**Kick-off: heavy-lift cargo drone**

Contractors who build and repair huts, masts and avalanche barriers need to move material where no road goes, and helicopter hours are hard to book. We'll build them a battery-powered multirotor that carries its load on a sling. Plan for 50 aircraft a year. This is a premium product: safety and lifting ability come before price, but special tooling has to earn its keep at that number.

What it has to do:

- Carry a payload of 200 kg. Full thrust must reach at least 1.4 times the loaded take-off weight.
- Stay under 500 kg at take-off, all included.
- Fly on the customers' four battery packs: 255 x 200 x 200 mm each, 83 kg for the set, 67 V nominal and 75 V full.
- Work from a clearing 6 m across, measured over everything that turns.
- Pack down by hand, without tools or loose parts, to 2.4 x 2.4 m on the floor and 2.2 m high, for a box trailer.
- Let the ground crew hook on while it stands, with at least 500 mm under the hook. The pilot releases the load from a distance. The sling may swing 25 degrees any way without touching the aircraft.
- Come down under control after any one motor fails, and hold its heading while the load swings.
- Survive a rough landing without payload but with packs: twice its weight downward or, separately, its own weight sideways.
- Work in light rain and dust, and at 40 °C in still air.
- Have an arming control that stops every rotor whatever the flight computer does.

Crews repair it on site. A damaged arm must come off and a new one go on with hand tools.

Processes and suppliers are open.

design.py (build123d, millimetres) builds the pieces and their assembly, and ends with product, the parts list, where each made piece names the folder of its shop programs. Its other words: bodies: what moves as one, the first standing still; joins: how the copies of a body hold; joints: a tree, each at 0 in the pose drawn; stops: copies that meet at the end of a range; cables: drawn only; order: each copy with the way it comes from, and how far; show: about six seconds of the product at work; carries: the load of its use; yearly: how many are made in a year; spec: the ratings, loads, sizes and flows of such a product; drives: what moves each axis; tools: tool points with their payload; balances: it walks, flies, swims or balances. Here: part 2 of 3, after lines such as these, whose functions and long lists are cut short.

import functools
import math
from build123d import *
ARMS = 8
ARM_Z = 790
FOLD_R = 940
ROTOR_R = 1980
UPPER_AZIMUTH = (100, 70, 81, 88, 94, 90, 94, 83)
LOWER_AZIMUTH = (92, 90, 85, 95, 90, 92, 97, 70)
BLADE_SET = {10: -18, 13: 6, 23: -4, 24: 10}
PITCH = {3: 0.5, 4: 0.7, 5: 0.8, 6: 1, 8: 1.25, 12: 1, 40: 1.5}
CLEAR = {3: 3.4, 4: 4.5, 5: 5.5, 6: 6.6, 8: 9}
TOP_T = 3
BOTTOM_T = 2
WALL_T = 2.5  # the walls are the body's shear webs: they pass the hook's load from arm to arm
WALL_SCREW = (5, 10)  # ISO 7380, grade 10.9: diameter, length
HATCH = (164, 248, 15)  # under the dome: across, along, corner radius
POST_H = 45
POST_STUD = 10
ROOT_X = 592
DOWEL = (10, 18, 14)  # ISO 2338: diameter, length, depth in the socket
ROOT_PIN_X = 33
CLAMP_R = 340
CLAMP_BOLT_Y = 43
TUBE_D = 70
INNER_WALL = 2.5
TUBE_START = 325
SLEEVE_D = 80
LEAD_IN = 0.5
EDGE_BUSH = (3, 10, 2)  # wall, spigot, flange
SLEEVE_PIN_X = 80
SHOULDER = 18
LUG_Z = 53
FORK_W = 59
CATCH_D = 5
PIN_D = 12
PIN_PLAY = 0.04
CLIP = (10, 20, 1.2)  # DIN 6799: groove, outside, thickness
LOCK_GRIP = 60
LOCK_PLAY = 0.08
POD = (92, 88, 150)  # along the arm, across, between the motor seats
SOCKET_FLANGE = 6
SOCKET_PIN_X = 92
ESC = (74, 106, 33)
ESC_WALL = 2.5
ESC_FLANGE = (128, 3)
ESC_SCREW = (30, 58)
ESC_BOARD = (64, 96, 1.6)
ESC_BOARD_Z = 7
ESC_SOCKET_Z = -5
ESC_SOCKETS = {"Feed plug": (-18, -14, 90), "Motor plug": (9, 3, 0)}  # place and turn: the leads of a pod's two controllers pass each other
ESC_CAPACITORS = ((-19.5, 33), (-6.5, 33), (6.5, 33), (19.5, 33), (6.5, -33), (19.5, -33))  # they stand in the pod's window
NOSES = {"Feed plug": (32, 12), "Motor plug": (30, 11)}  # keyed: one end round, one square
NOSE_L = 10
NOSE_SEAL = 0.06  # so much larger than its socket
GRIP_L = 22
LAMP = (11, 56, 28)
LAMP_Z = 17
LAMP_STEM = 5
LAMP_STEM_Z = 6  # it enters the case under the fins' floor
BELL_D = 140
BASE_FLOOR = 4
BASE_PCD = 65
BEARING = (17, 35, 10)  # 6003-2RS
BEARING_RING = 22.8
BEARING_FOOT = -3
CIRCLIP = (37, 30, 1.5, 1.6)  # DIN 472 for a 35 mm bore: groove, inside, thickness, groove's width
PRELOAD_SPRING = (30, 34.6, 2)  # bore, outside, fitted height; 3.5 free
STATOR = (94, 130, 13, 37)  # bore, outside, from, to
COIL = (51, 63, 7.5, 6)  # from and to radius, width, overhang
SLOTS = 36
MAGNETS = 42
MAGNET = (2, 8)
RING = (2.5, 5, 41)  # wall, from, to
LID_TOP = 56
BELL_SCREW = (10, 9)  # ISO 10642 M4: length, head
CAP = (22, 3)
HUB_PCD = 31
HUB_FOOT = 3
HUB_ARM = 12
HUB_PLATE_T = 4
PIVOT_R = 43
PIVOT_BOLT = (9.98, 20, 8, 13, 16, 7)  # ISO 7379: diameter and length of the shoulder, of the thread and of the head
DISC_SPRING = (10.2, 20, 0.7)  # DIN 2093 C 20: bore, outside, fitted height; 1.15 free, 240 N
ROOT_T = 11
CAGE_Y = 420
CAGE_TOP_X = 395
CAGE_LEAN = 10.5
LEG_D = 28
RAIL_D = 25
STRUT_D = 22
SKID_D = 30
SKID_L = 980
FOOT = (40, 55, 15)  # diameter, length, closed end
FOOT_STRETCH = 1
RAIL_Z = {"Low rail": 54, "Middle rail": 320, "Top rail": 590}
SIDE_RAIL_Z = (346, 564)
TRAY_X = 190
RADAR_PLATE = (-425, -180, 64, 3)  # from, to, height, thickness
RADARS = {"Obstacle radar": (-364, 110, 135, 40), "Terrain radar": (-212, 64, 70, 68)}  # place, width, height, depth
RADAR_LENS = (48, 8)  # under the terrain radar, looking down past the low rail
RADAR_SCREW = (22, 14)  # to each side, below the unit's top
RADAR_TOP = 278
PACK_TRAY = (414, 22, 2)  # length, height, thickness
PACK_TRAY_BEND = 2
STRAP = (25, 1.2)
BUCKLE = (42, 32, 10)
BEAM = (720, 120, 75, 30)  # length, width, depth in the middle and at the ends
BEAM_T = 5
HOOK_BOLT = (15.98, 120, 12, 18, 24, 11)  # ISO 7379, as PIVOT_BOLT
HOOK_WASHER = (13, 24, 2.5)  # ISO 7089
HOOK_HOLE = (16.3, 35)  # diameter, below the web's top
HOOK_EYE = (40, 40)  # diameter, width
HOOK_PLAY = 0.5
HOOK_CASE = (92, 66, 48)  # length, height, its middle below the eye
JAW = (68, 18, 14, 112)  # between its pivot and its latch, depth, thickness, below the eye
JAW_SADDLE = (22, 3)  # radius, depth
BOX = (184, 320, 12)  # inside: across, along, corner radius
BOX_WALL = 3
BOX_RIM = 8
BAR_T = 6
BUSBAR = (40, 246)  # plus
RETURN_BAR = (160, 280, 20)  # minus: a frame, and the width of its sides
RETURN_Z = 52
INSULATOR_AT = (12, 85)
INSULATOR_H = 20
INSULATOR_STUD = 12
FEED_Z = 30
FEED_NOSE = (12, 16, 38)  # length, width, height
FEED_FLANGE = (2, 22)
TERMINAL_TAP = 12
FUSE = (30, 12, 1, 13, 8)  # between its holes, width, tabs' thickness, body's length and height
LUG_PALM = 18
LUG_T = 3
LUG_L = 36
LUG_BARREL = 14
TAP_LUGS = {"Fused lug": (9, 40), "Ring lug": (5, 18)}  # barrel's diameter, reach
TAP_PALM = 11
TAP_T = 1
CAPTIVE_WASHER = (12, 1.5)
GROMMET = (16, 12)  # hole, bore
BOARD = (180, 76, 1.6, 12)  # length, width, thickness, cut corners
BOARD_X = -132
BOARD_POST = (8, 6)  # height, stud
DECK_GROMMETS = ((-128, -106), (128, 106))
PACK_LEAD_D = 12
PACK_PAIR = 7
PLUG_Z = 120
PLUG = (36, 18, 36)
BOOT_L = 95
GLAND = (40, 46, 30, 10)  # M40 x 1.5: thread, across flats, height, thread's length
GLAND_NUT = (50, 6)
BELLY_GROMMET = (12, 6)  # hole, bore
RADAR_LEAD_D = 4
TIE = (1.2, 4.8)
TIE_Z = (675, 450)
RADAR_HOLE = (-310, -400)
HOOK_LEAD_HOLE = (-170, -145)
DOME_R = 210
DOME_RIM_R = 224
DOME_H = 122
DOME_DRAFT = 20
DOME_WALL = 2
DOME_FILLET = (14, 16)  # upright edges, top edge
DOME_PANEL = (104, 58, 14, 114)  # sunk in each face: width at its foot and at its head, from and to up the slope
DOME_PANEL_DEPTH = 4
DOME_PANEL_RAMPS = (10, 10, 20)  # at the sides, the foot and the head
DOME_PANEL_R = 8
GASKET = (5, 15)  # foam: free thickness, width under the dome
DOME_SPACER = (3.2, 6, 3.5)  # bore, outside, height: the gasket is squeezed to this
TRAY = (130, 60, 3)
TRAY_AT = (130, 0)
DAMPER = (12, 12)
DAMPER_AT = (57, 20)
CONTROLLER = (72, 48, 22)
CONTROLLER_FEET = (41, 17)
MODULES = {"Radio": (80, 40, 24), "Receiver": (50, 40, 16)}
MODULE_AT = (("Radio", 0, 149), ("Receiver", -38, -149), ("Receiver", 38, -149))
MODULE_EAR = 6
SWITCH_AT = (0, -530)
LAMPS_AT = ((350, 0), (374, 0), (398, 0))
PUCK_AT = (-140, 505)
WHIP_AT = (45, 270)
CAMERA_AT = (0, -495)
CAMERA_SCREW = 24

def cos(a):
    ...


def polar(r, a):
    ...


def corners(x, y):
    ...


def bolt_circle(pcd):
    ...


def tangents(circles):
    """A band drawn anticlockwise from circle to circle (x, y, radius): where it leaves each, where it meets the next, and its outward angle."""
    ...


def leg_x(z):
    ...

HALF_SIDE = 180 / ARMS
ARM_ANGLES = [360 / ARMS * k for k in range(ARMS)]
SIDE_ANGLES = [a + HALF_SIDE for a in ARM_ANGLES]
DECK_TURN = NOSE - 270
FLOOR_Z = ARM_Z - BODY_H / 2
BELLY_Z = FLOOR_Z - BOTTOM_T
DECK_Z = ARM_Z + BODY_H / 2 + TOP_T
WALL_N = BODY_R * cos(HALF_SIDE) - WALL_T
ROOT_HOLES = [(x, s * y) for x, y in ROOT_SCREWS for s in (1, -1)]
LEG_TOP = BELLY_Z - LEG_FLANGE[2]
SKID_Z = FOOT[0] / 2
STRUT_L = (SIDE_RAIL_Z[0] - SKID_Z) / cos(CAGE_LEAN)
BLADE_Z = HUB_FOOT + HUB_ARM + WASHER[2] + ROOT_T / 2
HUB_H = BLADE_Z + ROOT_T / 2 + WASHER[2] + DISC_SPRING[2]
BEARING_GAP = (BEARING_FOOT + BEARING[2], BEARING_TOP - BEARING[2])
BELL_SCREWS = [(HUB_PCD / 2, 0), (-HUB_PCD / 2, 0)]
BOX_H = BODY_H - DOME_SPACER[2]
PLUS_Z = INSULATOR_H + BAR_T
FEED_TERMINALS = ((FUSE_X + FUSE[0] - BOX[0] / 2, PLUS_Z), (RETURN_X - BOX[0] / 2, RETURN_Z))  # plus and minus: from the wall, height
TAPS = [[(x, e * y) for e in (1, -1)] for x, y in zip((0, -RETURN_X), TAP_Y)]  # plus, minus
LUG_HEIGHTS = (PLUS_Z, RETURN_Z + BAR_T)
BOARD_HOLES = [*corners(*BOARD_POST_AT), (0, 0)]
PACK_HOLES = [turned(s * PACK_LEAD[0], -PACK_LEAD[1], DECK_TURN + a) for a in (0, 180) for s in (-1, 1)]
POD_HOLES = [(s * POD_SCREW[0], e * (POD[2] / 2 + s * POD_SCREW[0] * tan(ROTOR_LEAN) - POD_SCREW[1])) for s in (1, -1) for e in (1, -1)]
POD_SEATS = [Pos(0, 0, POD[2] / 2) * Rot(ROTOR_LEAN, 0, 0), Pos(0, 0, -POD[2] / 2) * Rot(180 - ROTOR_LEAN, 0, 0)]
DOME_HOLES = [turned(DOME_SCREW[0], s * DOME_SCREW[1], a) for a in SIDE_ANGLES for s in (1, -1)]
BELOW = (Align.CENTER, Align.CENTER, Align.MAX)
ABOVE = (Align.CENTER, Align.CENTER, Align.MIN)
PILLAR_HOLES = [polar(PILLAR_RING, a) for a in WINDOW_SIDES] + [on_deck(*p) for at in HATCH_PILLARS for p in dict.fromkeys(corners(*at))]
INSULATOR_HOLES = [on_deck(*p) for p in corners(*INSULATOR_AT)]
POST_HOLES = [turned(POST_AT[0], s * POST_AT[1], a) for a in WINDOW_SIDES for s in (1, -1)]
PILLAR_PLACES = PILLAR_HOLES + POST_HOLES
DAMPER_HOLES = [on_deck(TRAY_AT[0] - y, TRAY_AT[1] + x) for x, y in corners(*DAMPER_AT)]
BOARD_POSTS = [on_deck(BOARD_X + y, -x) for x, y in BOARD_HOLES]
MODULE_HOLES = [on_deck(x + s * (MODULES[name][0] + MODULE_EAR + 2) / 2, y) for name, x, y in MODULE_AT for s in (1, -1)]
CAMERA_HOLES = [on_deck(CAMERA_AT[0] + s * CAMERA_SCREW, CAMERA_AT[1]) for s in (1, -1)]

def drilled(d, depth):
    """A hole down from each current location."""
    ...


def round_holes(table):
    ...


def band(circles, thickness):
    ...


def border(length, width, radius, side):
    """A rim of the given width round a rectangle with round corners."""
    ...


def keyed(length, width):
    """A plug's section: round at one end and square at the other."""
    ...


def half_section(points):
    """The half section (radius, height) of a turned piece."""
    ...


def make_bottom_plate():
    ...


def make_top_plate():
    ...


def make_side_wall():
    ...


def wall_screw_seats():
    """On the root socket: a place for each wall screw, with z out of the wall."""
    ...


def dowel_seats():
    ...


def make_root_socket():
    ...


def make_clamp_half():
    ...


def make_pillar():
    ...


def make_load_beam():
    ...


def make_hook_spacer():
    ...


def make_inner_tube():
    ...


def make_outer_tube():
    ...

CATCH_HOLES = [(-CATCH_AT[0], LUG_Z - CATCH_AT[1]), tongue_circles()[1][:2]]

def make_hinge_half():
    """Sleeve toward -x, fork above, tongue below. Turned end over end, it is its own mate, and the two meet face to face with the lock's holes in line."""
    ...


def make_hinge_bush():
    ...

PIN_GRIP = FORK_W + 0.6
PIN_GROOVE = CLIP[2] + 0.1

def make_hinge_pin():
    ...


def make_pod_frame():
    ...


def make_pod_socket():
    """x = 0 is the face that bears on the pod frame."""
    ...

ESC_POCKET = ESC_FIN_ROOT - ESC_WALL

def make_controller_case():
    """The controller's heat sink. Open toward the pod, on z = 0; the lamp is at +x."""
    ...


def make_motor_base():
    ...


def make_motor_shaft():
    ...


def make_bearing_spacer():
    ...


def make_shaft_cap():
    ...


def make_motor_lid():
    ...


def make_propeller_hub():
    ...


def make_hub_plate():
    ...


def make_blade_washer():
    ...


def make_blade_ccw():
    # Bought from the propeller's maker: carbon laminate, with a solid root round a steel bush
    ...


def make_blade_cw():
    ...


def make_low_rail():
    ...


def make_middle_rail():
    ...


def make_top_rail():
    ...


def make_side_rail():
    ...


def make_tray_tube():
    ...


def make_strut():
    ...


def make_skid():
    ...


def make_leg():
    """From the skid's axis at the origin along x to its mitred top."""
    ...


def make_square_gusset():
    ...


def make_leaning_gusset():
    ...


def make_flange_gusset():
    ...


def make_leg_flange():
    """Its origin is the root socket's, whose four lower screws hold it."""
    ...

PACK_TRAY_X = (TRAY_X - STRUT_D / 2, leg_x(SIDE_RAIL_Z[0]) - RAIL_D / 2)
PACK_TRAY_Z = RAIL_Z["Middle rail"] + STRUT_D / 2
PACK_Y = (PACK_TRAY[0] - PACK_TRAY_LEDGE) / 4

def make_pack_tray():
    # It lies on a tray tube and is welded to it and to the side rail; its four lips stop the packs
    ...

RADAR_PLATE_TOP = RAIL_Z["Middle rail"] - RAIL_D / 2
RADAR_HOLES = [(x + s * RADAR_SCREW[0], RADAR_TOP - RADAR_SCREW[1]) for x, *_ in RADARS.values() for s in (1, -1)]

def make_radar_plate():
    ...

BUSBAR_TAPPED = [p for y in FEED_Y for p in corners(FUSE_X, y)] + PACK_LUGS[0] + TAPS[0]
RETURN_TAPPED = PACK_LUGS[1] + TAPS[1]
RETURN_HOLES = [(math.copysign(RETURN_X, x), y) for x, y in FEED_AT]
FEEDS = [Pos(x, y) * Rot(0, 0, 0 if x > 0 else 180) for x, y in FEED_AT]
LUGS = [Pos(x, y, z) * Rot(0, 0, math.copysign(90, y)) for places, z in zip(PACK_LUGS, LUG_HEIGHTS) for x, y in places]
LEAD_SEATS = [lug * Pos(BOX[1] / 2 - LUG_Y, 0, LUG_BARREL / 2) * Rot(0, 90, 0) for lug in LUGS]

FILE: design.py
def make_power_box():
    # z = 0 is the top of its floor
    across, along, radius = BOX
    wall, rim = border(*BOX, BOX_WALL), border(*BOX, BOX_RIM)
    with BuildPart() as box:
        with BuildSketch():
            RectangleRounded(across + 2 * BOX_WALL, along + 2 * BOX_WALL, radius + BOX_WALL)
            round_holes({CLEAR[4]: corners(*INSULATOR_AT)})
        extrude(amount=-BOX_WALL)
        extrude(wall, amount=BOX_H - BOX_WALL)
        extrude(Pos(0, 0, BOX_H - BOX_WALL) * rim, amount=-BOX_WALL)
        with Locations(*[feed * Pos(0, 0, FEED_Z) for feed in FEEDS]):
            Box(4 * BOX_WALL, FEED_NOSE[1] + 0.6, FEED_NOSE[2] + 0.6, mode=Mode.SUBTRACT)
        with Locations(*LEAD_SEATS):
            Cylinder(GROMMET[0] / 2, 4 * BOX_WALL, mode=Mode.SUBTRACT)
    return box.part


def make_box_gasket():
    rim = border(*BOX, BOX_RIM)
    with BuildPart() as gasket:
        extrude(rim, amount=GASKET[0])
    return gasket.part


def make_busbar():
    with BuildPart() as bar:
        with BuildSketch():
            RectangleRounded(*BUSBAR, 3)
            round_holes({6: BUSBAR_TAPPED, CLEAR[4]: corners(*INSULATOR_AT)})
        extrude(amount=BAR_T)
    return bar.part


def make_return_bar():
    # It lies on the sixteen feed sockets, and the plus bar's screws are reached through it
    across, along, side = RETURN_BAR
    with BuildPart() as bar:
        with BuildSketch():
            RectangleRounded(across, along, 10)
            RectangleRounded(across - 2 * side, along - 1.5 * side, 5, mode=Mode.SUBTRACT)
            round_holes({6: RETURN_TAPPED, CLEAR[6]: RETURN_HOLES})
        extrude(amount=BAR_T)
    return bar.part


def board_outline():
    x, y, cut = BOARD[0] / 2, BOARD[1] / 2, BOARD[3]
    return [(x, y), (-x, y), (-x, cut - y), (cut - x, -y), (x - cut, -y), (x, cut - y)]


def make_hub_board():
    with BuildPart() as board:
        with BuildSketch():
            Polygon(*board_outline(), align=None)
            round_holes({3.2: BOARD_HOLES})
        extrude(amount=BOARD[2])
    return board.part


def make_controller_tray():
    with BuildPart() as tray:
        with BuildSketch():
            RectangleRounded(*TRAY[:2], 8)
            round_holes({CLEAR[3]: corners(*DAMPER_AT), 3: corners(*CONTROLLER_FEET)})
        extrude(amount=TRAY[2])
    return tray.part


def dome_panel(inset):
    """The hollow of a sunk panel: x across its face, y up the slope. Its long ramp at the head lets the dome leave the tool."""
    wide, narrow, start, end = DOME_PANEL
    with BuildPart() as panel:
        for z, (side, foot, head) in ((1, (0, 0, 0)), (-DOME_PANEL_DEPTH, DOME_PANEL_RAMPS)):
            with BuildSketch(Plane.XY.offset(z - inset)) as level:
                Polygon((side - wide / 2, start + foot), (wide / 2 - side, start + foot), (narrow / 2 - side, end - head), (side - narrow / 2, end - head), align=None)
                fillet(level.vertices(), DOME_PANEL_R)
        loft(ruled=True)
    return panel.part


def dome_body(inset):
    """The dome's faceted body, inset from its outer skin."""
    flats, panel = DOME_R * cos(HALF_SIDE), dome_panel(inset)
    with BuildPart() as body:
        with BuildSketch():
            RegularPolygon(flats - inset / cos(DOME_DRAFT), ARMS, major_radius=False)
        extrude(amount=DOME_H - inset, taper=DOME_DRAFT)
        fillet(body.edges().group_by(Axis.Z)[1], DOME_FILLET[0] + DOME_FILLET[1] - inset)
        fillet(body.edges().group_by(Axis.Z)[-1], DOME_FILLET[1] - inset)
        with Locations(*[Rot(0, 0, a) * Pos(flats, 0) * Rot(0, -DOME_DRAFT, 0) * Rot(90, 90, 0) for a in SIDE_ANGLES]):
            add(panel, mode=Mode.SUBTRACT)
    return body.part


def dome_rim():
    with BuildSketch() as rim:
        RegularPolygon(DOME_RIM_R, ARMS)
        fillet(rim.vertices(), 40)
    return rim.sketch


def make_dome():
    outside, inside, rim = dome_body(0), dome_body(DOME_WALL), dome_rim()
    with BuildPart() as dome:
        extrude(rim, amount=DOME_WALL)
        add(outside)
        add(inside, mode=Mode.SUBTRACT)
        with Locations(*[(x, y, DOME_WALL) for x, y in DOME_HOLES]):
            drilled(CLEAR[3], DOME_WALL)
    return dome.part


def make_dome_gasket():
    # With the box's gasket, it keeps the weather from the avionics and the power box
    rim = dome_rim()
    with BuildPart() as gasket:
        with BuildSketch():
            add(rim)
            offset(rim, -GASKET[1], mode=Mode.SUBTRACT)
            round_holes({DOME_SPACER[1] + 0.5: DOME_HOLES})
        extrude(amount=GASKET[0])
    return gasket.part


# ---------------------------------------------------------------- Bought parts

CAP_HEADS = {3: 5.5, 4: 7, 5: 8.5, 6: 10, 8: 13}
BUTTON_HEADS = {3: (5.7, 1.65, 2), 4: (7.6, 2.2, 2.5), 5: (9.5, 2.75, 3), 6: (10.5, 3.3, 4)}
KEYS = {3: 2.5, 4: 3, 5: 4, 6: 5, 8: 6}
NUTS = {4: (7, 3.2, 5), 6: (10, 5.2, 7), 12: (18, 10.8, 14.4)}


def hexagon(flats, height, mode=Mode.ADD, z=0):
    extrude(Pos(0, 0, z) * Face(Wire.make_polygon([polar(flats / 2 / cos(30), a) for a in range(0, 360, 60)])), amount=height, dir=(0, 0, 1), mode=mode)


def cap_screw(d, length):
    with BuildPart() as screw:
        Cylinder(CAP_HEADS[d] / 2, d, align=ABOVE)
        Cylinder(d / 2, length, align=BELOW)
        hexagon(KEYS[d], d, Mode.SUBTRACT, d / 2)
    return screw.part


def button_screw(d, length):
    head, height, key = BUTTON_HEADS[d]
    with BuildPart() as screw:
        revolve(half_section([(0, -length), (d / 2, -length), (d / 2, 0), (head / 2, 0), (head / 2, 0.2 * height), (0.42 * head, 0.55 * height), (0.65 * key, height), (0, height)]), Axis.Z)
        hexagon(key, height, Mode.SUBTRACT, 0.4 * height)
    return screw.part


def terminal_screw(length):
    """An M6 cap screw with a captive spring washer, pressed flat; z = 0 is under the washer."""
    head = Pos(0, 0, CAPTIVE_WASHER[1]) * cap_screw(6, length)
    with BuildPart() as screw:
        add(head)
        Cylinder(CAPTIVE_WASHER[0] / 2, CAPTIVE_WASHER[1], align=ABOVE)
    return screw.part


def make_bell_screw():
    length, head = BELL_SCREW
    with BuildPart() as screw:
        revolve(half_section([(0, -length), (2, -length), (2, 2 - head / 2), (head / 2, 0), (0, 0)]), Axis.Z)
        hexagon(2.5, 2, Mode.SUBTRACT, -1.8)
    return screw.part


def shoulder_screw(d, shoulder, thread_d, thread_l, head, height):
    with BuildPart() as bolt:
        Cylinder(head / 2, height, align=ABOVE)
        Cylinder(d / 2, shoulder, align=BELOW)
        Cylinder(thread_d / 2, shoulder + thread_l, align=BELOW)
        hexagon(round(d / 2), height, Mode.SUBTRACT, height / 2)
    return bolt.part


def make_dowel():
    with BuildPart() as dowel:
        Cylinder(DOWEL[0] / 2, DOWEL[1], align=ABOVE)
        chamfer(dowel.edges().filter_by(GeomType.CIRCLE), 1)
    return dowel.part


def lock_nut(d):
    flats, body, height = NUTS[d]
    with BuildPart() as nut:
        hexagon(flats, body)
        Cylinder(0.45 * flats, height, align=ABOVE)
        Hole(d / 2)
    return nut.part


def thin_nut(d, flats):
    with BuildPart() as nut:
        hexagon(flats, d / 2)
        Hole(d / 2)
    return nut.part


def ring(bore, outside, height):
    with BuildPart() as part:
        Cylinder(outside / 2, height, align=ABOVE)
        Hole(bore / 2)
    return part.part


def standoff(flats, height, d, stud):
    """Tapped at the top, with a stud below."""
    with BuildPart() as post:
        hexagon(flats, height)
        Cylinder(d / 2, stud, align=BELOW)
        with Locations((0, 0, height)):
            drilled(d, 2 * d)
    return post.part


def make_e_clip():
    with BuildPart() as clip:
        with BuildSketch():
            Circle(CLIP[1] / 2)
            Circle(CLIP[0] / 2, mode=Mode.SUBTRACT)
            Polygon((0, 0), (CLIP[1], -0.9 * CLIP[1]), (CLIP[1], 0.9 * CLIP[1]), align=None, mode=Mode.SUBTRACT)
        extrude(amount=CLIP[2])
    return clip.part


def make_circlip():
    outside, inside, thickness, _ = CIRCLIP
    with BuildPart() as clip:
        with BuildSketch():
            Circle(outside / 2)
            Circle(inside / 2, mode=Mode.SUBTRACT)
            Polygon((0, 0), polar(outside, -15), polar(outside, 15), align=None, mode=Mode.SUBTRACT)
        extrude(amount=-thickness)
    return clip.part


def make_lock_pin():
    # Its two sprung balls, which stand out behind the fork until the button is pressed, are left undrawn
    with BuildPart() as pin:
        r = (PIN_D - LOCK_PLAY) / 2
        revolve(half_section([(0, 17), (4, 17), (4, 13), (11, 13), (11, 10), (7, 8), (7, 3), (9, 2), (9, 0), (r, 0), (r, -LOCK_GRIP - 5), (r - 1.5, -LOCK_GRIP - 11), (0, -LOCK_GRIP - 11)]), Axis.Z)
    return pin.part


def make_catch_pin():
    # Its balls are left undrawn too
    with BuildPart() as pin:
        r = (CATCH_D - PIN_PLAY) / 2
        revolve(half_section([(0, 15), (2.5, 15), (2.5, 12), (7.5, 12), (7.5, 10), (5, 8), (5, 0), (r, 0), (r, -LOCK_GRIP - 4), (r - 1, -LOCK_GRIP - 7), (0, -LOCK_GRIP - 7)]), Axis.Z)
    return pin.part


def make_stator():
    bore, outside, low, high = STATOR
    with BuildPart() as stator:
        with BuildSketch(Plane.YZ.offset(COIL[0])):
            with Locations((0, (low + high) / 2)):
                SlotOverall(high - low + 2 * COIL[3], COIL[2], rotation=90)
        coil = extrude(amount=COIL[1] - COIL[0], mode=Mode.PRIVATE)
        with Locations((0, 0, low)):
            Cylinder(outside / 2, high - low, align=ABOVE)
        Hole(bore / 2)
        with PolarLocations(0, SLOTS):
            add(coil)
    return stator.part


def make_magnet_ring():
    inside = BELL_D / 2 - RING[0]
    with BuildPart() as rotor:
        with BuildSketch(Plane.XY.offset(RING[1])):
            Circle(BELL_D / 2)
            Circle(inside, mode=Mode.SUBTRACT)
        extrude(amount=RING[2] - RING[1])
        with BuildSketch(Plane.XY.offset(STATOR[2])):
            with PolarLocations(inside - MAGNET[0] / 2 + 0.1, MAGNETS):
                Rectangle(*MAGNET)
        extrude(amount=STATOR[3] - STATOR[2])
    return rotor.part


ESC_PLUGS = {name: Pos(x, y, ESC_SOCKET_Z) * Rot(0, 0, a) for name, (x, y, a) in ESC_SOCKETS.items()}


def make_controller_board():
    """In the case's coordinates: transistors on their thermal pads against the finned floor, capacitors and two keyed sockets toward the pod."""
    sockets = [[place * keyed(*[size + wall for size in NOSES[name]]) for wall in (4, 0)] for name, place in ESC_PLUGS.items()]
    with BuildPart() as board:
        with BuildSketch(Plane.XY.offset(ESC_BOARD_Z)):
            RectangleRounded(*ESC_BOARD[:2], 6)
        extrude(amount=ESC_BOARD[2])
        with Locations((0, 0, ESC_BOARD_Z + ESC_BOARD[2])):
            with GridLocations(19, 30, 3, 3):
                Box(15, 24, ESC_POCKET - ESC_BOARD_Z - ESC_BOARD[2], align=ABOVE)
        for shell, mouth in sockets:
            extrude(shell, amount=ESC_BOARD_Z - ESC_SOCKET_Z)
            extrude(mouth, amount=NOSE_L, mode=Mode.SUBTRACT)
        with Locations(*[(x, y, ESC_BOARD_Z) for x, y in ESC_CAPACITORS]):
            Cylinder(6.25, 18, align=BELOW)
        with Locations((14, -14, ESC_BOARD_Z)):
            Box(10, 10, 1.5, align=BELOW)
    return board.part


def lead_plug(name):
    """Its nose points to +z, and its three leads leave at the back."""
    nose, grip = (keyed(*[size + more for size in NOSES[name]]) for more in (NOSE_SEAL, 2))
    with BuildPart() as part:
        extrude(nose, amount=NOSE_L)
        chamfer(part.edges().group_by(Axis.Z)[-1], LEAD_IN)
        extrude(grip, amount=-GRIP_L)
    return part.part


FEED_MOUTH = Pos(FEED_NOSE[0], 0, FEED_Z) * Rot(0, -90, 0)


def make_feed_socket():
    """x = 0 is the inside of the box's wall. The lower step is the plus terminal, the upper the minus."""
    mouth = FEED_MOUTH * keyed(*NOSES["Feed plug"])
    with BuildPart() as socket:
        for x, z in FEED_TERMINALS:
            Box(9 - x, FEED_NOSE[1] - 2, z, align=(Align.MAX, Align.CENTER, Align.MIN))
        Box(*FEED_FLANGE, RETURN_Z, align=(Align.MAX, Align.CENTER, Align.MIN))
        with Locations((0, 0, FEED_Z)):
            Box(*FEED_NOSE, align=(Align.MIN, Align.CENTER, Align.CENTER))
        extrude(mouth, amount=NOSE_L, mode=Mode.SUBTRACT)
        with Locations(*[(x, 0, z) for x, z in FEED_TERMINALS]):
            drilled(6, TERMINAL_TAP)
    return socket.part


def make_fuse():
    span, width, tab, length, height = FUSE
    with BuildPart() as fuse:
        with BuildSketch():
            RectangleRounded(span + width, width, 2)
            round_holes({6.4: [(span / 2, 0), (-span / 2, 0)]})
        extrude(amount=tab)
        Box(length, width, height, align=ABOVE)
    return fuse.part


def make_position_lamp():
    with BuildPart() as lamp:
        with BuildSketch():
            RectangleRounded(LAMP[2], LAMP[1], 5)
        extrude(amount=LAMP[0])
        fillet(lamp.edges().group_by(Axis.Z)[-1], 3)
        with Locations((LAMP_Z - LAMP_STEM_Z, 0)):
            Cylinder(LAMP_STEM / 2, ESC_WALL + 1, align=BELOW)
    return lamp.part


def crimp_lug(palm, thickness, barrel, reach):
    with BuildPart() as part:
        with BuildSketch():
            SlotCenterPoint((palm / 4, 0), (0, 0), palm)
            round_holes({6.4: [(0, 0)]})
        extrude(amount=thickness)
        with BuildSketch(Plane.YZ.offset(0.75 * palm)):
            with Locations((0, barrel / 2)):
                Circle(barrel / 2)
        extrude(amount=reach - 0.75 * palm)
    return part.part


def grommet(hole, bore, sheet):
    """Pushed in from above, cone first."""
    r, barb, flange = hole / 2, hole / 2 + 0.5, hole / 2 + 2
    with BuildPart() as part:
        revolve(half_section([(bore / 2, -3), (r - 1, -3), (barb, 0), (r, 0), (r, sheet), (flange, sheet), (flange, sheet + 2), (bore / 2, sheet + 2)]), Axis.Z)
    return part.part


def make_hatch_grommet():
    wall, lip = 2, 1.5
    inside = (HATCH[0] - 2 * wall, HATCH[1] - 2 * wall, HATCH[2] - wall)
    whole, groove = border(*inside, wall + lip), border(*HATCH, 2 * lip)
    with BuildPart() as trim:
        extrude(Pos(0, 0, -wall) * whole, amount=TOP_T + 2 * wall)
        extrude(groove, amount=TOP_T, mode=Mode.SUBTRACT)
    return trim.part


def make_lead_gland():
    # Its cap stands inside the body, and grips both leads of a pack
    d, flats, height, screw = GLAND
    with BuildPart() as gland:
        hexagon(flats, 5)
        Cylinder(d / 2, height, align=ABOVE)
        fillet(gland.edges().group_by(Axis.Z)[-1], 3)
        hexagon(flats, 10, z=height - 14)
        Cylinder(d / 2, screw, align=BELOW)
        with Locations((PACK_PAIR, 0), (-PACK_PAIR, 0)):
            Hole(PACK_LEAD_D / 2)
    return gland.part


def make_gland_nut():
    with BuildPart() as nut:
        hexagon(*GLAND_NUT)
        Hole(GLAND[0] / 2)
    return nut.part


def make_edge_bush():
    # It keeps the leads off the tube's sawn end
    wall, spigot, flange = EDGE_BUSH
    bore = TUBE_D / 2 - INNER_WALL - 0.1
    with BuildPart() as bush:
        Cylinder(bore, spigot, align=ABOVE)
        Cylinder(TUBE_D / 2 - 0.5, flange, align=BELOW)
        Hole(bore - wall)
        fillet(bush.edges().group_by(Axis.Z)[0].sort_by(SortBy.RADIUS)[0], flange)
    return bush.part


def make_cable_tie():
    # Round a leg and the radars' lead, which lies at +x
    loop = band([(0, 0, LEG_D / 2), ((LEG_D + RADAR_LEAD_D) / 2, 0, RADAR_LEAD_D / 2)], TIE[0])
    with BuildPart() as tie:
        extrude(loop, amount=TIE[1] / 2, both=True)
    return tie.part


def strap_circles():
    """What a strap is drawn round: the two tubes, and the empty tray's heel and lip."""
    heel = PACK_TRAY_BEND + PACK_TRAY[2]
    return [(TRAY_X, RAIL_Z["Middle rail"], STRUT_D / 2), (PACK_TRAY_X[1] - heel, PACK_TRAY_Z + heel, heel), (leg_x(SIDE_RAIL_Z[0]), SIDE_RAIL_Z[0], RAIL_D / 2),
            (PACK_TRAY_X[0] + PACK_TRAY[2] / 2, PACK_TRAY_Z + PACK_TRAY[1], PACK_TRAY[2] / 2 + 0.5)]


def buckle_seat():
    start, end, out = tangents(strap_circles())[-1]
    return Pos((3 * start[0] + end[0]) / 4, 0, (3 * start[1] + end[1]) / 4) * Rot(0, 90 - out, 0) * Pos(0, 0, STRAP[1])


def make_pack_strap():
    # Its tail, which reaches over the pack, is left undrawn
    loop = band(strap_circles(), STRAP[1])
    with BuildPart() as strap:
        extrude(Plane.XZ * loop, amount=STRAP[0] / 2, both=True)
    return strap.part


def make_strap_buckle():
    length, width, height = BUCKLE
    with BuildPart() as buckle:
        Box(length, width, height, align=ABOVE)
        fillet(buckle.edges().filter_by(Axis.Y).group_by(Axis.Z)[-1], height / 2)
        with Locations((length / 4, 0, height / 2)):
            Box(length / 2, STRAP[0] + 1, height, align=ABOVE, mode=Mode.SUBTRACT)
    return buckle.part


def make_pack_plug():
    section = keyed(*PLUG[:2])
    with BuildPart() as part:
        extrude(section, amount=PLUG[2])
        with Locations(*[Pos(x, 0) * Rot(180, 0, 0) for x in (8, -8)]):
            drilled(9, 18)
    return part.part


def make_plug_boot():
    with BuildPart() as boot:
        with BuildSketch():
            SlotOverall(PLUG[0] - 2, PLUG[1] - 1)
        with BuildSketch(Plane.XY.offset(BOOT_L)):
            SlotOverall(PLUG[0] - 6, PLUG[1] - 3)
        loft()
        with Locations((PACK_PAIR, 0), (-PACK_PAIR, 0)):
            Hole(PACK_LEAD_D / 2)
    return boot.part


def make_foot():
    d, length, end = FOOT
    with BuildPart() as foot:
        Cylinder(d / 2, length, align=BELOW)
        fillet(foot.edges().group_by(Axis.Z)[-1], 12)
        with Locations((0, 0, -end)):
            drilled(SKID_D - FOOT_STRETCH, length)
    return foot.part


def make_load_hook():
    # The release's case: it swings on its eye, and holds the latch and its actuator
    length, height, drop = HOOK_CASE
    span, depth, thickness, level = JAW
    with BuildPart() as hook:
        with BuildSketch():
            Circle(HOOK_EYE[0] / 2)
            with Locations((0, -drop)):
                RectangleRounded(length, height, 10)
            with Locations(*[(s * span / 2, -(drop + level) / 2) for s in (1, -1)]):
                SlotCenterToCenter(level - drop, length - span, rotation=90)
            round_holes({HOOK_HOLE[0]: [(0, 0)]})
        extrude(amount=HOOK_EYE[1] / 2, both=True)
        with Locations((0, depth / 2 - level)):
            Box(length, 2 * depth, thickness + 0.4, align=(Align.CENTER, Align.MAX, Align.CENTER), mode=Mode.SUBTRACT)
        with Locations((-span / 2, -level)):
            Hole(4.05)
    return hook.part

def make_hook_jaw():
    span, depth, thickness, level = JAW
    with BuildPart() as jaw:
        with BuildSketch():
            with Locations((0, -level)):
                SlotCenterToCenter(span, depth)
            with Locations((0, depth / 2 - level + JAW_SADDLE[0] - JAW_SADDLE[1])):
                Circle(JAW_SADDLE[0], mode=Mode.SUBTRACT)
        extrude(amount=thickness / 2, both=True)
        with Locations((-span / 2, -level)):
            Cylinder(4, HOOK_EYE[1])
    return jaw.part


def make_damper():
    with BuildPart() as damper:
        Cylinder(DAMPER[0] / 2, DAMPER[1], align=ABOVE)
        Cylinder(1.5, 6, align=BELOW)
        with Locations((0, 0, DAMPER[1])):
            drilled(3, 5)
    return damper.part


def make_flight_controller():
    with BuildPart() as unit:
        with BuildSketch():
            RectangleRounded(*CONTROLLER[:2], 4)
        extrude(amount=CONTROLLER[2])
        with Locations((0, 0, CONTROLLER[2])):
            with GridLocations(6, 0, 9, 1):
                Box(3, CONTROLLER[1], 4, align=BELOW, mode=Mode.SUBTRACT)
        with BuildSketch():
            RectangleRounded(2 * CONTROLLER_FEET[0] + 9, CONTROLLER[1] - 4, 4)
            round_holes({CLEAR[3]: corners(*CONTROLLER_FEET)})
        extrude(amount=3)
    return unit.part


def module(name):
    length, width, height = MODULES[name]
    with BuildPart() as unit:
        with BuildSketch():
            RectangleRounded(length, width, 4)
        extrude(amount=height)
        with BuildSketch():
            SlotCenterToCenter(length + MODULE_EAR + 2, 10)
            round_holes({CLEAR[3]: [(s * (length + MODULE_EAR + 2) / 2, 0) for s in (1, -1)]})
        extrude(amount=3)
    return unit.part


def make_arming_switch():
    with BuildPart() as switch:
        with BuildSketch():
            RectangleRounded(30, 24, 4)
        extrude(amount=44)
        with Locations((0, 0, 44)):
            Cylinder(11, 14, align=ABOVE)
        Cylinder(6, 14, align=BELOW)
    return switch.part


def make_status_lamp():
    with BuildPart() as lamp:
        Cylinder(7, 10, align=ABOVE)
        fillet(lamp.edges().group_by(Axis.Z)[-1], 5)
        Cylinder(4, 12, align=BELOW)
    return lamp.part


def make_satellite_antenna():
    with BuildPart() as puck:
        Cylinder(24, 16, align=ABOVE)
        fillet(puck.edges().group_by(Axis.Z)[-1], 8)
        Cylinder(6, 14, align=BELOW)
    return puck.part


def make_whip_aerial():
    with BuildPart() as whip:
        Cylinder(6, 24, align=ABOVE)
        Cylinder(4, 12, align=BELOW)
        with Locations(Pos(0, 0, 18) * Rot(0, -36, 0)):
            Cone(4, 2, 150, align=ABOVE)
    return whip.part


def make_camera():
    """It hangs below z = 0 and looks along -y."""
    with BuildPart() as camera:
        Cylinder(36, 22, align=BELOW)
        with BuildSketch(Plane.XZ):
            with Locations((0, -22)):
                Rectangle(100, 78, align=(Align.CENTER, Align.MAX))
            fillet(vertices(), 12)
        extrude(amount=16, both=True)
        with Locations((0, 0, -74)):
            Cylinder(40, 76, rotation=(0, 90, 0))
            Cylinder(17, 46, rotation=(90, 0, 0), align=ABOVE)
        with Locations((CAMERA_SCREW, 0), (-CAMERA_SCREW, 0)):
            drilled(4, 8)
    return camera.part


def radar(name):
    """Its back is z = 0 and its top y = 0. The obstacle radar looks out of its face, the terrain radar through a lens in its underside."""
    _, width, height, depth = RADARS[name]
    with BuildPart() as unit:
        with BuildSketch():
            with Locations((0, -height / 2)):
                RectangleRounded(width, height, 8)
        extrude(amount=depth)
        fillet(unit.edges().group_by(Axis.Z)[-1], 5)
        if name == "Terrain radar":
            with Locations(Pos(0, -height, depth / 2 + 3) * Rot(90, 0, 0)):
                Cone(RADAR_LENS[0] / 2, RADAR_LENS[0] / 4, RADAR_LENS[1], align=ABOVE)
        with Locations(*[Pos(s * RADAR_SCREW[0], -RADAR_SCREW[1]) * Rot(180, 0, 0) for s in (1, -1)]):
            drilled(4, 8)
    return unit.part


# ---------------------------------------------------------------- Places

FLIP = Rot(180, 0, 0)
ARM_AXES = [Rot(0, 0, a) * Pos(0, 0, ARM_Z) for a in ARM_ANGLES]
ROOTS = [arm * Pos(ROOT_X, 0) for arm in ARM_AXES]
FOLDS = [arm * Pos(FOLD_R, 0) for arm in ARM_AXES]
HALVES = [fold * Rot(0, a, 0) for fold in FOLDS for a in (0, 180)]
FOLD_PINS = [fold * Pos(0, -FORK_W / 2, LUG_Z) * Rot(90, 0, 0) for fold in FOLDS]
LOCK_PINS = [fold * Pos(0, FORK_W / 2, -LUG_Z) * Rot(-90, 0, 0) for fold in FOLDS]
CATCH_PINS = [fold * Pos(CATCH_HOLES[0][0], -FORK_W / 2, CATCH_HOLES[0][1]) * Rot(90, 0, 0) for fold in FOLDS]
WALLS = [Rot(0, 0, a) * Pos(WALL_N, 0, ARM_Z) * Rot(90, 90, 0) for a in SIDE_ANGLES]
# Every second pod is turned over, so that seat 0 always carries the anticlockwise rotor
PODS = [arm * Pos(ROTOR_R, 0) * Rot(0 if k % 2 else 180, 0, 0) for k, arm in enumerate(ARM_AXES)]
SOCKETS = [pod * Pos(-POD[0] / 2, 0) for pod in PODS]
SEATS = [pod * seat for pod in PODS for seat in POD_SEATS]
UPPER = [(k + j) % 2 == 1 for k in range(ARMS) for j in (0, 1)]
AZIMUTH = [(UPPER_AZIMUTH if up else LOWER_AZIMUTH)[m // 2] for m, up in enumerate(UPPER)]
ROTORS = [seat * Rot(0, 0, a if up else -a) for seat, a, up in zip(SEATS, AZIMUTH, UPPER)]
HUBS = [rotor * Pos(0, 0, LID_TOP) for rotor in ROTORS]
PIVOTS = [hub * Rot(0, 0, a) * Pos(PIVOT_R, 0) for hub in HUBS for a in (0, 180)]
BLADES = [pivot * Pos(0, 0, BLADE_Z) * Rot(0 if UPPER[n // 2] else 180, 0, BLADE_SET.get(n, 0)) for n, pivot in enumerate(PIVOTS)]
FLANKS = [pod * Rot(a, 0, 0) for pod in PODS for a in (0, 180)]
CASES = [flank * Pos(0, -POD[1] / 2) * Rot(90, 0, 0) for flank in FLANKS]
LAMPS = [case * Pos(ESC[0] / 2, 0, LAMP_Z) * Rot(0, 90, 0) for case in CASES]
BEARING_SEATS = [Pos(0, 0, BEARING_FOOT), Pos(0, 0, BEARING_GAP[1])]
DECK = Rot(0, 0, DECK_TURN) * Pos(0, 0, DECK_Z)
TRAY_PLACE = DECK * Pos(*TRAY_AT, DAMPER[1]) * Rot(0, 0, 90)
CONTROLLER_PLACE = TRAY_PLACE * Pos(0, 0, TRAY[2])
MODULE_PLACES = [DECK * Pos(x, y) for _, x, y in MODULE_AT]
CAMERA_PLACE = Rot(0, 0, DECK_TURN) * Pos(*CAMERA_AT, BELLY_Z)
BOARD_PLACE = DECK * Pos(BOARD_X, 0, BOARD_POST[0]) * Rot(0, 0, -90)
BOX_PLACE = Rot(0, 0, DECK_TURN) * Pos(0, 0, FLOOR_Z + BOX_WALL)
FEED_PLACES = [BOX_PLACE * feed for feed in FEEDS]
FUSE_PLACES = [feed * Pos(FEED_TERMINALS[0][0] - FUSE[0] / 2, 0, PLUS_Z) for feed in FEED_PLACES]
LUG_PLACES = [BOX_PLACE * lug for lug in LUGS]
TAP_PLACES = [[BOX_PLACE * Pos(x, y, z) * Rot(0, 0, a) for x, y in places] for places, z, a in zip(TAPS, LUG_HEIGHTS, (180, 0))]
LUG_SCREWS = [fuse * Pos(s * FUSE[0] / 2, 0, FUSE[2]) for fuse in FUSE_PLACES for s in (1, -1)]
LUG_SCREWS += [lug * Pos(0, 0, LUG_T) for lug in LUG_PLACES] + [tap * Pos(0, 0, TAP_T) for taps in TAP_PLACES for tap in taps]
PLUGS = [Pos(x, y, PLUG_Z) * Rot(0, 0, DECK_TURN) for x, y in PACK_HOLES]
BEAM_PLACE = Rot(0, 0, 90) * Pos(0, 0, BELLY_Z)
HOOK_PLACE = BEAM_PLACE * Pos(0, 0, -HOOK_HOLE[1]) * Rot(90, 0, 0)
RADAR_PLACES = [Pos(x, -CAGE_Y - RADAR_PLATE[3] / 2, RADAR_TOP) * Rot(90, 0, 0) for x, *_ in RADARS.values()]
# A side frame of the cage: x along the skid, y up its legs, z out of its plane
SIDES = [Rot(0, 0, a) * Pos(leg_x(SKID_Z), 0, SKID_Z) * Rot(0, -CAGE_LEAN, 0) * Rot(90, 90, 0) for a in (180, 0)]
SIDE_RAIL_Y = [(z - SKID_Z) / cos(CAGE_LEAN) for z in SIDE_RAIL_Z]
UP_THE_LEG = Rot(0, 0, 90) * Rot(-90, 0, 0)
LEGS = [side * Pos(e * CAGE_Y, 0) * UP_THE_LEG for side in SIDES for e in (-1, 1)]
LEG_ARMS = (3, 5, 7, 1)
TIES = [Pos(-leg_x(z), -CAGE_Y, z) * Rot(0, CAGE_LEAN, 0) * Rot(0, 0, 45) for z in TIE_Z]
FEET = [side * Rot(0, 90 * e, 0) * Pos(0, 0, SKID_L / 2 + FOOT[2]) for side in SIDES for e in (-1, 1)]


def web_at(x, y, dx, dy):
    """A square gusset whose corner is at x, y, and that opens toward dx, dy."""
    return Pos(x, y) * Rot(0 if dy > 0 else 180, 0 if dx > 0 else 180, 0)


SIDE_GUSSETS = [web_at(e * (CAGE_Y - LEG_D / 2), y + up * RAIL_D / 2, -e, up) for y, up in zip(SIDE_RAIL_Y, (1, -1)) for e in (-1, 1)]
SIDE_GUSSETS += [web_at(e * STRUT_D / 2, SKID_D / 2, e, 1) for e in (-1, 1)]
TRAY_GUSSETS = [Pos(0, 0, RAIL_Z["Middle rail"]) * web_at(s * (TRAY_X + STRUT_D / 2), e * (CAGE_Y - RAIL_D / 2), s, -e) for s, e in corners(1, 1)]
SQUARE_GUSSETS = [side * web for side in SIDES for web in SIDE_GUSSETS] + TRAY_GUSSETS
LEANING_GUSSETS = [Pos(s * (leg_x(z + RAIL_D / 2) - LEG_D / 2 / cos(CAGE_LEAN)), e * CAGE_Y, z + RAIL_D / 2) * Rot(0, 0, 90 + 90 * s) * Rot(90, 0, 0) for z in RAIL_Z.values() for s, e in corners(1, 1)]
FLANGE_GUSSETS = [Pos(s * (CAGE_TOP_X - LEG_D / 2 / cos(CAGE_LEAN)), e * CAGE_Y, LEG_TOP) * Rot(0, 0, 90 + 90 * s) * Rot(-90, 0, 0) for s, e in corners(1, 1)]
PACK_SIDES = [Rot(0, 0, a) for a in (180, 0)]
STRAPS = [side * Pos(0, s * PACK_Y) for side in PACK_SIDES for s in (1, -1)]


def placed(piece, places, offsets=(Pos(),)):
    return [place * offset * piece for place in places for offset in offsets]


def spots(points, z=0, turn=Pos()):
    return [Pos(x, y, z) * turn for x, y in points]


def radial_screws(x, angles):
    return [Rot(a, 0, 0) * Pos(x, 0, SLEEVE_D / 2) for a in angles]


if __name__ == "__main__":
    m3x6, m3x10, m4x6, m4x8, m4x10, m6x12 = (button_screw(*size) for size in ((3, 6), (3, 10), (4, 6), (4, 8), (4, 10), (6, 12)))
    ccw_blades = [place for n, place in enumerate(BLADES) if n % 4 < 2]
    cw_blades = [place for n, place in enumerate(BLADES) if n % 4 >= 2]
    plain_roots = [root for k, root in enumerate(ROOTS) if k not in LEG_ARMS]
    leg_roots = [ROOTS[k] * Pos(0, 0, LEG_TOP - ARM_Z) for k in LEG_ARMS]
    clamp_bolts = [(CLAMP_R, s * CLAMP_BOLT_Y) for s in (1, -1)]
    assembly = Compound(children=[
        Pos(0, 0, BELLY_Z) * make_bottom_plate(),  # Bottom plate-1
        Pos(0, 0, DECK_Z - TOP_T) * make_top_plate(),  # Top plate-1
        *placed(make_side_wall(), WALLS),  # Side wall
        *placed(button_screw(*WALL_SCREW), ROOTS, [seat * Pos(0, 0, WALL_T) for seat in wall_screw_seats()]),  # Wall screw
        *placed(make_root_socket(), ROOTS),  # Root socket
        *placed(m4x6, ROOTS, radial_screws(ROOT_PIN_X, [0])),  # Root pin screw
        *placed(make_dowel(), ROOTS, [seat * Pos(0, 0, -DOWEL[2]) for seat in dowel_seats()]),  # Root dowel
        *placed(m6x12, ROOTS, spots(ROOT_HOLES, DECK_Z - ARM_Z)),  # Deck screw
        *placed(m6x12, plain_roots, spots(ROOT_HOLES, BELLY_Z - ARM_Z, FLIP)),  # Belly screw
        *placed(cap_screw(6, 16), leg_roots, spots(ROOT_HOLES, 0, FLIP)),  # Leg screw
        *placed(make_clamp_half(), ARM_AXES, [Pos(CLAMP_R, 0) * FLIP, Pos(CLAMP_R, 0)]),  # Clamp half
        *placed(cap_screw(6, 110), ARM_AXES, spots(clamp_bolts, DECK_Z - ARM_Z)),  # Clamp bolt
        *placed(lock_nut(6), [arm * Pos(0, 0, -BEAM_T * (k % 4 == 2)) for k, arm in enumerate(ARM_AXES)], spots(clamp_bolts, BELLY_Z - ARM_Z, FLIP)),  # Clamp nut
        *placed(make_pillar(), spots(PILLAR_PLACES, FLOOR_Z)),  # Pillar
        *placed(m4x10, spots(PILLAR_PLACES, BELLY_Z, FLIP) + spots(PILLAR_HOLES, DECK_Z)),  # Pillar screw
        *placed(standoff(7, POST_H, 4, POST_STUD), spots(POST_HOLES, DECK_Z)),  # Cover post
        BEAM_PLACE * make_load_beam(),  # Load beam-1
        HOOK_PLACE * make_load_hook(),  # Load hook-1
        HOOK_PLACE * make_hook_jaw(),  # Hook jaw-1
        *placed(make_hook_spacer(), [HOOK_PLACE, HOOK_PLACE * FLIP], [Pos(0, 0, HOOK_EYE[1] / 2 + HOOK_PLAY)]),  # Hook spacer
        HOOK_PLACE * Pos(0, 0, BEAM[1] / 2) * shoulder_screw(*HOOK_BOLT),  # Hook bolt-1
        HOOK_PLACE * FLIP * Pos(0, 0, BEAM[1] / 2) * ring(*HOOK_WASHER),  # Hook washer-1
        HOOK_PLACE * FLIP * Pos(0, 0, BEAM[1] / 2 + HOOK_WASHER[2]) * lock_nut(12),  # Hook nut-1
        *placed(make_inner_tube(), ARM_AXES, [Pos(TUBE_START, 0)]),  # Inner tube
        *placed(make_outer_tube(), FOLDS, [Pos(SHOULDER, 0)]),  # Outer tube
        *placed(make_hinge_half(), HALVES),  # Hinge half
        *placed(m4x6, HALVES, radial_screws(-SLEEVE_PIN_X, (0, 180))),  # Sleeve screw
        *placed(make_hinge_bush(), HALVES, [Pos(0, 0, -LUG_Z) * Rot(90, 0, 0)]),  # Hinge bush
        *placed(make_hinge_pin(), FOLD_PINS),  # Hinge pin
        *placed(make_e_clip(), FOLD_PINS, [Pos(0, 0, -PIN_GRIP - PIN_GROOVE + 0.05)]),  # Hinge clip
        *placed(make_lock_pin(), LOCK_PINS),  # Lock pin
        *placed(make_catch_pin(), CATCH_PINS),  # Catch pin
        *placed(make_pod_socket(), SOCKETS),  # Pod socket
        *placed(m4x6, PODS, radial_screws(-SOCKET_PIN_X, (90, 270))),  # Socket pin screw
        *placed(make_pod_frame(), PODS),  # Pod frame
        *placed(cap_screw(5, 16), SOCKETS, [Pos(-SOCKET_FLANGE, y, z) * Rot(0, -90, 0) for y, z in POD_HOLES]),  # Pod screw
        *placed(make_controller_case(), CASES),  # Controller case
        *placed(make_controller_board(), CASES),  # Controller board
        *placed(lead_plug("Feed plug"), [case * ESC_PLUGS["Feed plug"] for case in CASES] + [feed * FEED_MOUTH for feed in FEED_PLACES]),  # Feed plug
        *placed(lead_plug("Motor plug"), CASES, [ESC_PLUGS["Motor plug"]]),  # Motor plug
        *placed(make_position_lamp(), LAMPS),  # Position lamp
        *placed(m4x8, CASES, spots(corners(*ESC_SCREW), ESC_FLANGE[1])),  # Case screw
        *placed(make_motor_base(), SEATS),  # Motor base
        *placed(cap_screw(6, 20), SEATS, spots(bolt_circle(BASE_PCD), BASE_FLOOR)),  # Motor screw
        *placed(make_stator(), SEATS),  # Stator
        *placed(ring(BEARING_RING + 0.2, *BEARING[1:]), SEATS, BEARING_SEATS),  # Bearing outer ring
        *placed(ring(BEARING[0], BEARING_RING, BEARING[2]), SEATS, BEARING_SEATS),  # Bearing inner ring
        *placed(make_circlip(), SEATS, [Pos(0, 0, BEARING_FOOT)]),  # Circlip
        *placed(ring(*PRELOAD_SPRING), SEATS, [Pos(0, 0, BEARING_GAP[1] - PRELOAD_SPRING[2])]),  # Preload washer
        *placed(make_motor_shaft(), ROTORS),  # Motor shaft
        *placed(make_bearing_spacer(), ROTORS, [Pos(0, 0, BEARING_GAP[0])]),  # Bearing spacer
        *placed(make_shaft_cap(), ROTORS, [Pos(0, 0, BEARING_FOOT - CAP[1])]),  # Shaft cap
        *placed(cap_screw(8, 16), ROTORS, [Pos(0, 0, BEARING_FOOT - CAP[1]) * FLIP]),  # Shaft screw
        *placed(make_motor_lid(), ROTORS),  # Motor lid
        *placed(make_bell_screw(), ROTORS, spots(BELL_SCREWS, LID_TOP)),  # Bell screw
        *placed(make_magnet_ring(), ROTORS),  # Magnet ring
        *placed(make_propeller_hub(), HUBS),  # Propeller hub
        *placed(make_hub_plate(), HUBS, [Pos(0, 0, HUB_H)]),  # Hub plate
        *placed(cap_screw(5, 45), HUBS, spots(bolt_circle(HUB_PCD), HUB_H + HUB_PLATE_T)),  # Hub screw
        *placed(make_blade_ccw(), ccw_blades),  # Blade CCW
        *placed(make_blade_cw(), cw_blades),  # Blade CW
        *placed(make_blade_washer(), PIVOTS, [Pos(0, 0, HUB_FOOT + HUB_ARM), Pos(0, 0, BLADE_Z + ROOT_T / 2)]),  # Blade washer
        *placed(ring(*DISC_SPRING), PIVOTS, [Pos(0, 0, HUB_H - DISC_SPRING[2])]),  # Blade spring washer
        *placed(shoulder_screw(*PIVOT_BOLT), PIVOTS, [Pos(0, 0, HUB_H + HUB_PLATE_T)]),  # Blade bolt
        *placed(make_skid(), SIDES),  # Skid
        *placed(make_leg(), LEGS),  # Leg
        *placed(make_strut(), SIDES, [Pos(0, STRUT_L / 2) * UP_THE_LEG]),  # Strut
        *placed(make_side_rail(), SIDES, [Pos(0, y) * Rot(-90, 0, 0) for y in SIDE_RAIL_Y]),  # Side rail
        *placed(make_low_rail(), spots([(0, -CAGE_Y), (0, CAGE_Y)], RAIL_Z["Low rail"])),  # Low rail
        *placed(make_middle_rail(), spots([(0, -CAGE_Y), (0, CAGE_Y)], RAIL_Z["Middle rail"])),  # Middle rail
        *placed(make_top_rail(), spots([(0, -CAGE_Y), (0, CAGE_Y)], RAIL_Z["Top rail"])),  # Top rail
        *placed(make_tray_tube(), spots([(-TRAY_X, 0), (TRAY_X, 0)], RAIL_Z["Middle rail"], Rot(0, 0, 90) * Rot(90, 0, 0))),  # Tray tube
        *placed(make_square_gusset(), SQUARE_GUSSETS),  # Square gusset
        *placed(make_leaning_gusset(), LEANING_GUSSETS),  # Leaning gusset
        *placed(make_leg_flange(), leg_roots),  # Leg flange
        *placed(make_flange_gusset(), FLANGE_GUSSETS),  # Flange gusset
        *placed(make_pack_tray(), PACK_SIDES, [Pos(sum(PACK_TRAY_X) / 2, 0, PACK_TRAY_Z)]),  # Pack tray
        *placed(make_pack_strap(), STRAPS),  # Pack strap
        *placed(make_strap_buckle(), STRAPS, [buckle_seat()]),  # Strap buckle
        *placed(make_foot(), FEET),  # Foot
        Pos(0, -CAGE_Y, RADAR_PLATE_TOP) * Rot(90, 0, 0) * make_radar_plate(),  # Radar plate-1
        RADAR_PLACES[0] * radar("Obstacle radar"),  # Obstacle radar-1
        RADAR_PLACES[1] * radar("Terrain radar"),  # Terrain radar-1
        *placed(m4x8, [Pos(x, RADAR_PLATE[3] / 2 - CAGE_Y, z) * Rot(-90, 0, 0) for x, z in RADAR_HOLES]),  # Radar screw
        BOX_PLACE * make_power_box(),  # Power box-1
        BOX_PLACE * Pos(0, 0, BOX_H - BOX_WALL) * make_box_gasket(),  # Box gasket-1
        *placed(make_feed_socket(), FEED_PLACES),  # Feed socket
        *placed(grommet(*GROMMET, BOX_WALL), [BOX_PLACE * seat for seat in LEAD_SEATS] + [DECK * p for p in spots(DECK_GROMMETS, -TOP_T)]),  # Lead grommet
        *placed(standoff(10, INSULATOR_H, 4, INSULATOR_STUD), [BOX_PLACE], spots(corners(*INSULATOR_AT), INSULATOR_H, FLIP)),  # Insulator
        *placed(m4x10, spots(INSULATOR_HOLES, BELLY_Z, FLIP)),  # Insulator screw
        BOX_PLACE * Pos(0, 0, INSULATOR_H) * make_busbar(),  # Busbar-1
        *placed(lock_nut(4), [BOX_PLACE], spots(corners(*INSULATOR_AT), PLUS_Z)),  # Busbar nut
        *placed(make_fuse(), FUSE_PLACES),  # Fuse
        BOX_PLACE * Pos(0, 0, RETURN_Z) * make_return_bar(),  # Return bar-1
        *placed(terminal_screw(16), [BOX_PLACE], spots(RETURN_HOLES, RETURN_Z + BAR_T)),  # Return screw
        *placed(crimp_lug(LUG_PALM, LUG_T, LUG_BARREL, LUG_L), LUG_PLACES),  # Cable lug
        *placed(crimp_lug(TAP_PALM, TAP_T, *TAP_LUGS["Fused lug"]), TAP_PLACES[0]),  # Fused lug
        *placed(crimp_lug(TAP_PALM, TAP_T, *TAP_LUGS["Ring lug"]), TAP_PLACES[1]),  # Ring lug
        *placed(terminal_screw(12), LUG_SCREWS),  # Lug screw
        *placed(standoff(5.5, BOARD_POST[0], 3, BOARD_POST[1]), spots(BOARD_POSTS, DECK_Z)),  # Board post
        BOARD_PLACE * make_hub_board(),  # Hub board-1
        *placed(m3x6, [BOARD_PLACE], spots(BOARD_HOLES, BOARD[2])),  # Board screw
        *placed(make_lead_gland(), spots(PACK_HOLES, FLOOR_Z, Rot(0, 0, DECK_TURN))),  # Lead gland
        *placed(make_gland_nut(), spots(PACK_HOLES, BELLY_Z, FLIP)),  # Gland nut
        *placed(make_edge_bush(), ARM_AXES, [Pos(TUBE_START, 0) * Rot(0, 90, 0)]),  # Edge bush
        *placed(make_cable_tie(), TIES),  # Cable tie
        *placed(grommet(*BELLY_GROMMET, BOTTOM_T), spots([RADAR_HOLE, HOOK_LEAD_HOLE], BELLY_Z)),  # Cable grommet
        DECK * Pos(0, 0, -TOP_T) * make_hatch_grommet(),  # Hatch grommet-1
        *placed(make_pack_plug(), PLUGS),  # Pack plug
        *placed(make_plug_boot(), PLUGS, [Pos(0, 0, PLUG[2])]),  # Plug boot
        CAMERA_PLACE * make_camera(),  # Camera-1
        *placed(m4x8, spots(CAMERA_HOLES, FLOOR_Z)),  # Camera screw
        *placed(make_damper(), spots(DAMPER_HOLES, DECK_Z)),  # Damper
        TRAY_PLACE * make_controller_tray(),  # Controller tray-1
        *placed(m3x6, [CONTROLLER_PLACE], spots(corners(*DAMPER_AT)) + spots(corners(*CONTROLLER_FEET), 3)),  # Tray screw
        CONTROLLER_PLACE * make_flight_controller(),  # Flight controller-1
        MODULE_PLACES[0] * module("Radio"),  # Radio-1
        *placed(module("Receiver"), MODULE_PLACES[1:]),  # Receiver
        *placed(m3x6, spots(MODULE_HOLES, DECK_Z + 3)),  # Module screw
        DECK * Pos(*SWITCH_AT) * make_arming_switch(),  # Arming switch-1
        DECK * Pos(*PUCK_AT) * make_satellite_antenna(),  # Satellite antenna-1
        *placed(thin_nut(12, 18), [DECK], spots([SWITCH_AT, PUCK_AT], -TOP_T, FLIP)),  # Large panel nut
        *placed(make_status_lamp(), [DECK], spots(LAMPS_AT)),  # Status lamp
        DECK * Pos(*WHIP_AT) * Rot(0, 0, -12) * make_whip_aerial(),  # Whip aerial-1
        *placed(thin_nut(8, 13), [DECK], spots([*LAMPS_AT, WHIP_AT], -TOP_T, FLIP)),  # Small panel nut
        Pos(0, 0, DECK_Z) * make_dome_gasket(),  # Dome gasket-1
        *placed(ring(*DOME_SPACER), spots(DOME_HOLES, DECK_Z)),  # Dome spacer
        Pos(0, 0, DECK_Z + DOME_SPACER[2]) * make_dome(),  # Dome-1
        *placed(m3x10, spots(DOME_HOLES, DECK_Z + DOME_SPACER[2] + DOME_WALL)),  # Dome screw
    ])


# ---------------------------------------------------------------- Product

RED, BLACK, CARBON, SLATE = (f"{colour} anodised" for colour in ("#c41e35", "#17171a", "#4d5057", "#70747a"))
PALE = "#d6d8d2 paint"
AL6061, AL7075, AL5052 = "aluminium 6061-T6", "aluminium 7075-T6", "aluminium 5052-H32"
DOWN, UP = [0, 0, -1], [0, 0, 1]


def point(place, x=0, y=0, z=0):
    return [round(v, 3) for v in (place * Pos(x, y, z)).position]


def way(place, x=0, y=0, z=1):
    return [round(v, 6) for v in ((place * Pos(x, y, z)).position - place.position).normalized()]


def copies(name, count, group=0):
    """The names of one group's copies, where every group has the same count."""
    return [f"{name}-{group * count + n + 1}" for n in range(count)]


def one(name, index=0):
    return f"{name}-{index + 1}"


def made(name, material, finish):
    return {name: {"folder": name.lower().replace(" ", "_"), "material": material, "finish": finish}}


def thread(d, start, end, male=False, pitch=None):
    return {"male": male, "d": d, "pitch": pitch or PITCH[d], "from": list(start), "to": list(end)}


def standoff_threads(height, d, stud):
    return [thread(d, (0, 0, 0), (0, 0, -stud), True), thread(d, (0, 0, height), (0, 0, height - 2 * d))]


def shoulder_thread(bolt, pitch):
    _, shoulder, d, length, *_ = bolt
    return thread(d, (0, 0, -shoulder), (0, 0, -shoulder - length), True, pitch)


def terminal_thread(length):
    return thread(6, (0, 0, 0), (0, 0, CAPTIVE_WASHER[1] - length), True)


def bought(name, what, finish, material, grams, *threads):
    return {name: {"bought": what, "finish": finish, "material": material, "grams": grams, **({"threads": list(threads)} if threads else {})}}


def put(names, direction, travel):
    return {"put": [names] if isinstance(names, str) else names, "from": direction, "travel": travel}


def blade(n):
    return one("Blade CW" if n % 4 >= 2 else "Blade CCW", n // 4 * 2 + n % 2)


def rotor_name(m):
    return f"{'upper' if UPPER[m] else 'lower'} rotor {m // 2 + 1}"


def blade_name(n):
    return f"{rotor_name(n // 2)} blade {'AB'[n % 2]}"


PIECES = {}
for name, material, finish in (
    ("Bottom plate", AL7075, CARBON), ("Top plate", AL7075, SLATE), ("Inner tube", AL7075, CARBON), ("Outer tube", AL7075, CARBON),
    *[(n, AL6061, RED) for n in ("Side wall", "Root socket", "Pillar", "Pod socket", "Pod frame")],
    *[(n, AL6061, BLACK) for n in ("Clamp half", "Controller case", "Motor base", "Motor lid", "Controller tray", "Hook spacer")],
    ("Hinge half", AL7075, RED), ("Propeller hub", AL7075, BLACK), ("Hub plate", AL7075, BLACK), ("Load beam", AL5052, BLACK),
    ("Hinge bush", "phosphor bronze", "bronze"), ("Hinge pin", "stainless steel 420", "stainless steel"),
    ("Motor shaft", "alloy steel 42CrMo4", "zinc steel"), ("Shaft cap", "stainless steel 304", "stainless steel"),
    ("Bearing spacer", AL7075, "aluminium"), ("Blade washer", "acetal (POM)", "white plastic"), ("Pack tray", AL5052, PALE),
    *[(n, AL6061, PALE) for n in ("Skid", "Leg", "Strut", "Side rail", *RAIL_Z, "Tray tube", "Square gusset", "Leaning gusset", "Flange gusset", "Leg flange", "Radar plate")],
    ("Busbar", "copper", "tin"), ("Return bar", "copper", "tin"), ("Power box", "PA12", "black plastic"), ("Box gasket", "foam", "black rubber"),
    ("Hub board", "FR4", "green plastic"), ("Dome", "ASA", "#f4f1ea plastic"), ("Dome gasket", "foam", "black rubber"),
):
    PIECES |= made(name, material, finish)

for standard, names in {
    "ISO7380 M3x6": ("Tray screw", "Module screw", "Board screw"), "ISO7380 M3x10": ("Dome screw",), "ISO7380 M4x6": ("Root pin screw", "Sleeve screw", "Socket pin screw"),
    "ISO7380 M4x8": ("Case screw", "Radar screw", "Camera screw"), "ISO7380 M4x10": ("Pillar screw", "Insulator screw"),
    "ISO7380 M6x12": ("Deck screw", "Belly screw"), "ISO10642 M4x10": ("Bell screw",), "ISO2338 10x18": ("Root dowel",),
    "ISO4762 M5x16": ("Pod screw",), "ISO4762 M5x45": ("Hub screw",), "ISO4762 M6x20": ("Motor screw",),
    "ISO4762 M6x16": ("Leg screw",), "ISO4762 M6x110": ("Clamp bolt",), "ISO4762 M8x16": ("Shaft screw",),
    "ISO10511 M4": ("Busbar nut",), "ISO7040 M6": ("Clamp nut",), "ISO7040 M12": ("Hook nut",), "ISO7089 M12": ("Hook washer",),
    "ISO4035 M12x1": ("Large panel nut",), "ISO4035 M8x0.75": ("Small panel nut",), "DIN6799 10": ("Hinge clip",),
    "BEARING 6003": ("Bearing outer ring", "Bearing inner ring"),
}.items():
    PIECES |= {name: {"bought": standard, **({"finish": "stainless steel"} if standard.startswith("ISO") else {})} for name in names}
MOTOR = "frameless outrunner motor 130 x 24, 36 slots, 42 poles, 45 rpm/V, 75 V, 180 A peak"
PACK_PLUG = "keyed, touch-proof anti-spark battery plug with boot, 2 poles, 100 V 350 A, 500 A peak"
LASHING = "lashing strap 25 x 1200 with a cam buckle, 2.5 kN"
RELEASE = "electric cargo release with a load cell and a self-locking latch, working load 500 kg, 12 V 6 W"
BLADE = "folding propeller blade 56 x 20 inch, {}, carbon and epoxy, solid root with a bonded steel bush, 3000 rpm"
BUSH_12, BUSH_8 = thread(12, (0, 0, 0), (0, 0, -14), True), thread(8, (0, 0, 0), (0, 0, -12), True, 0.75)
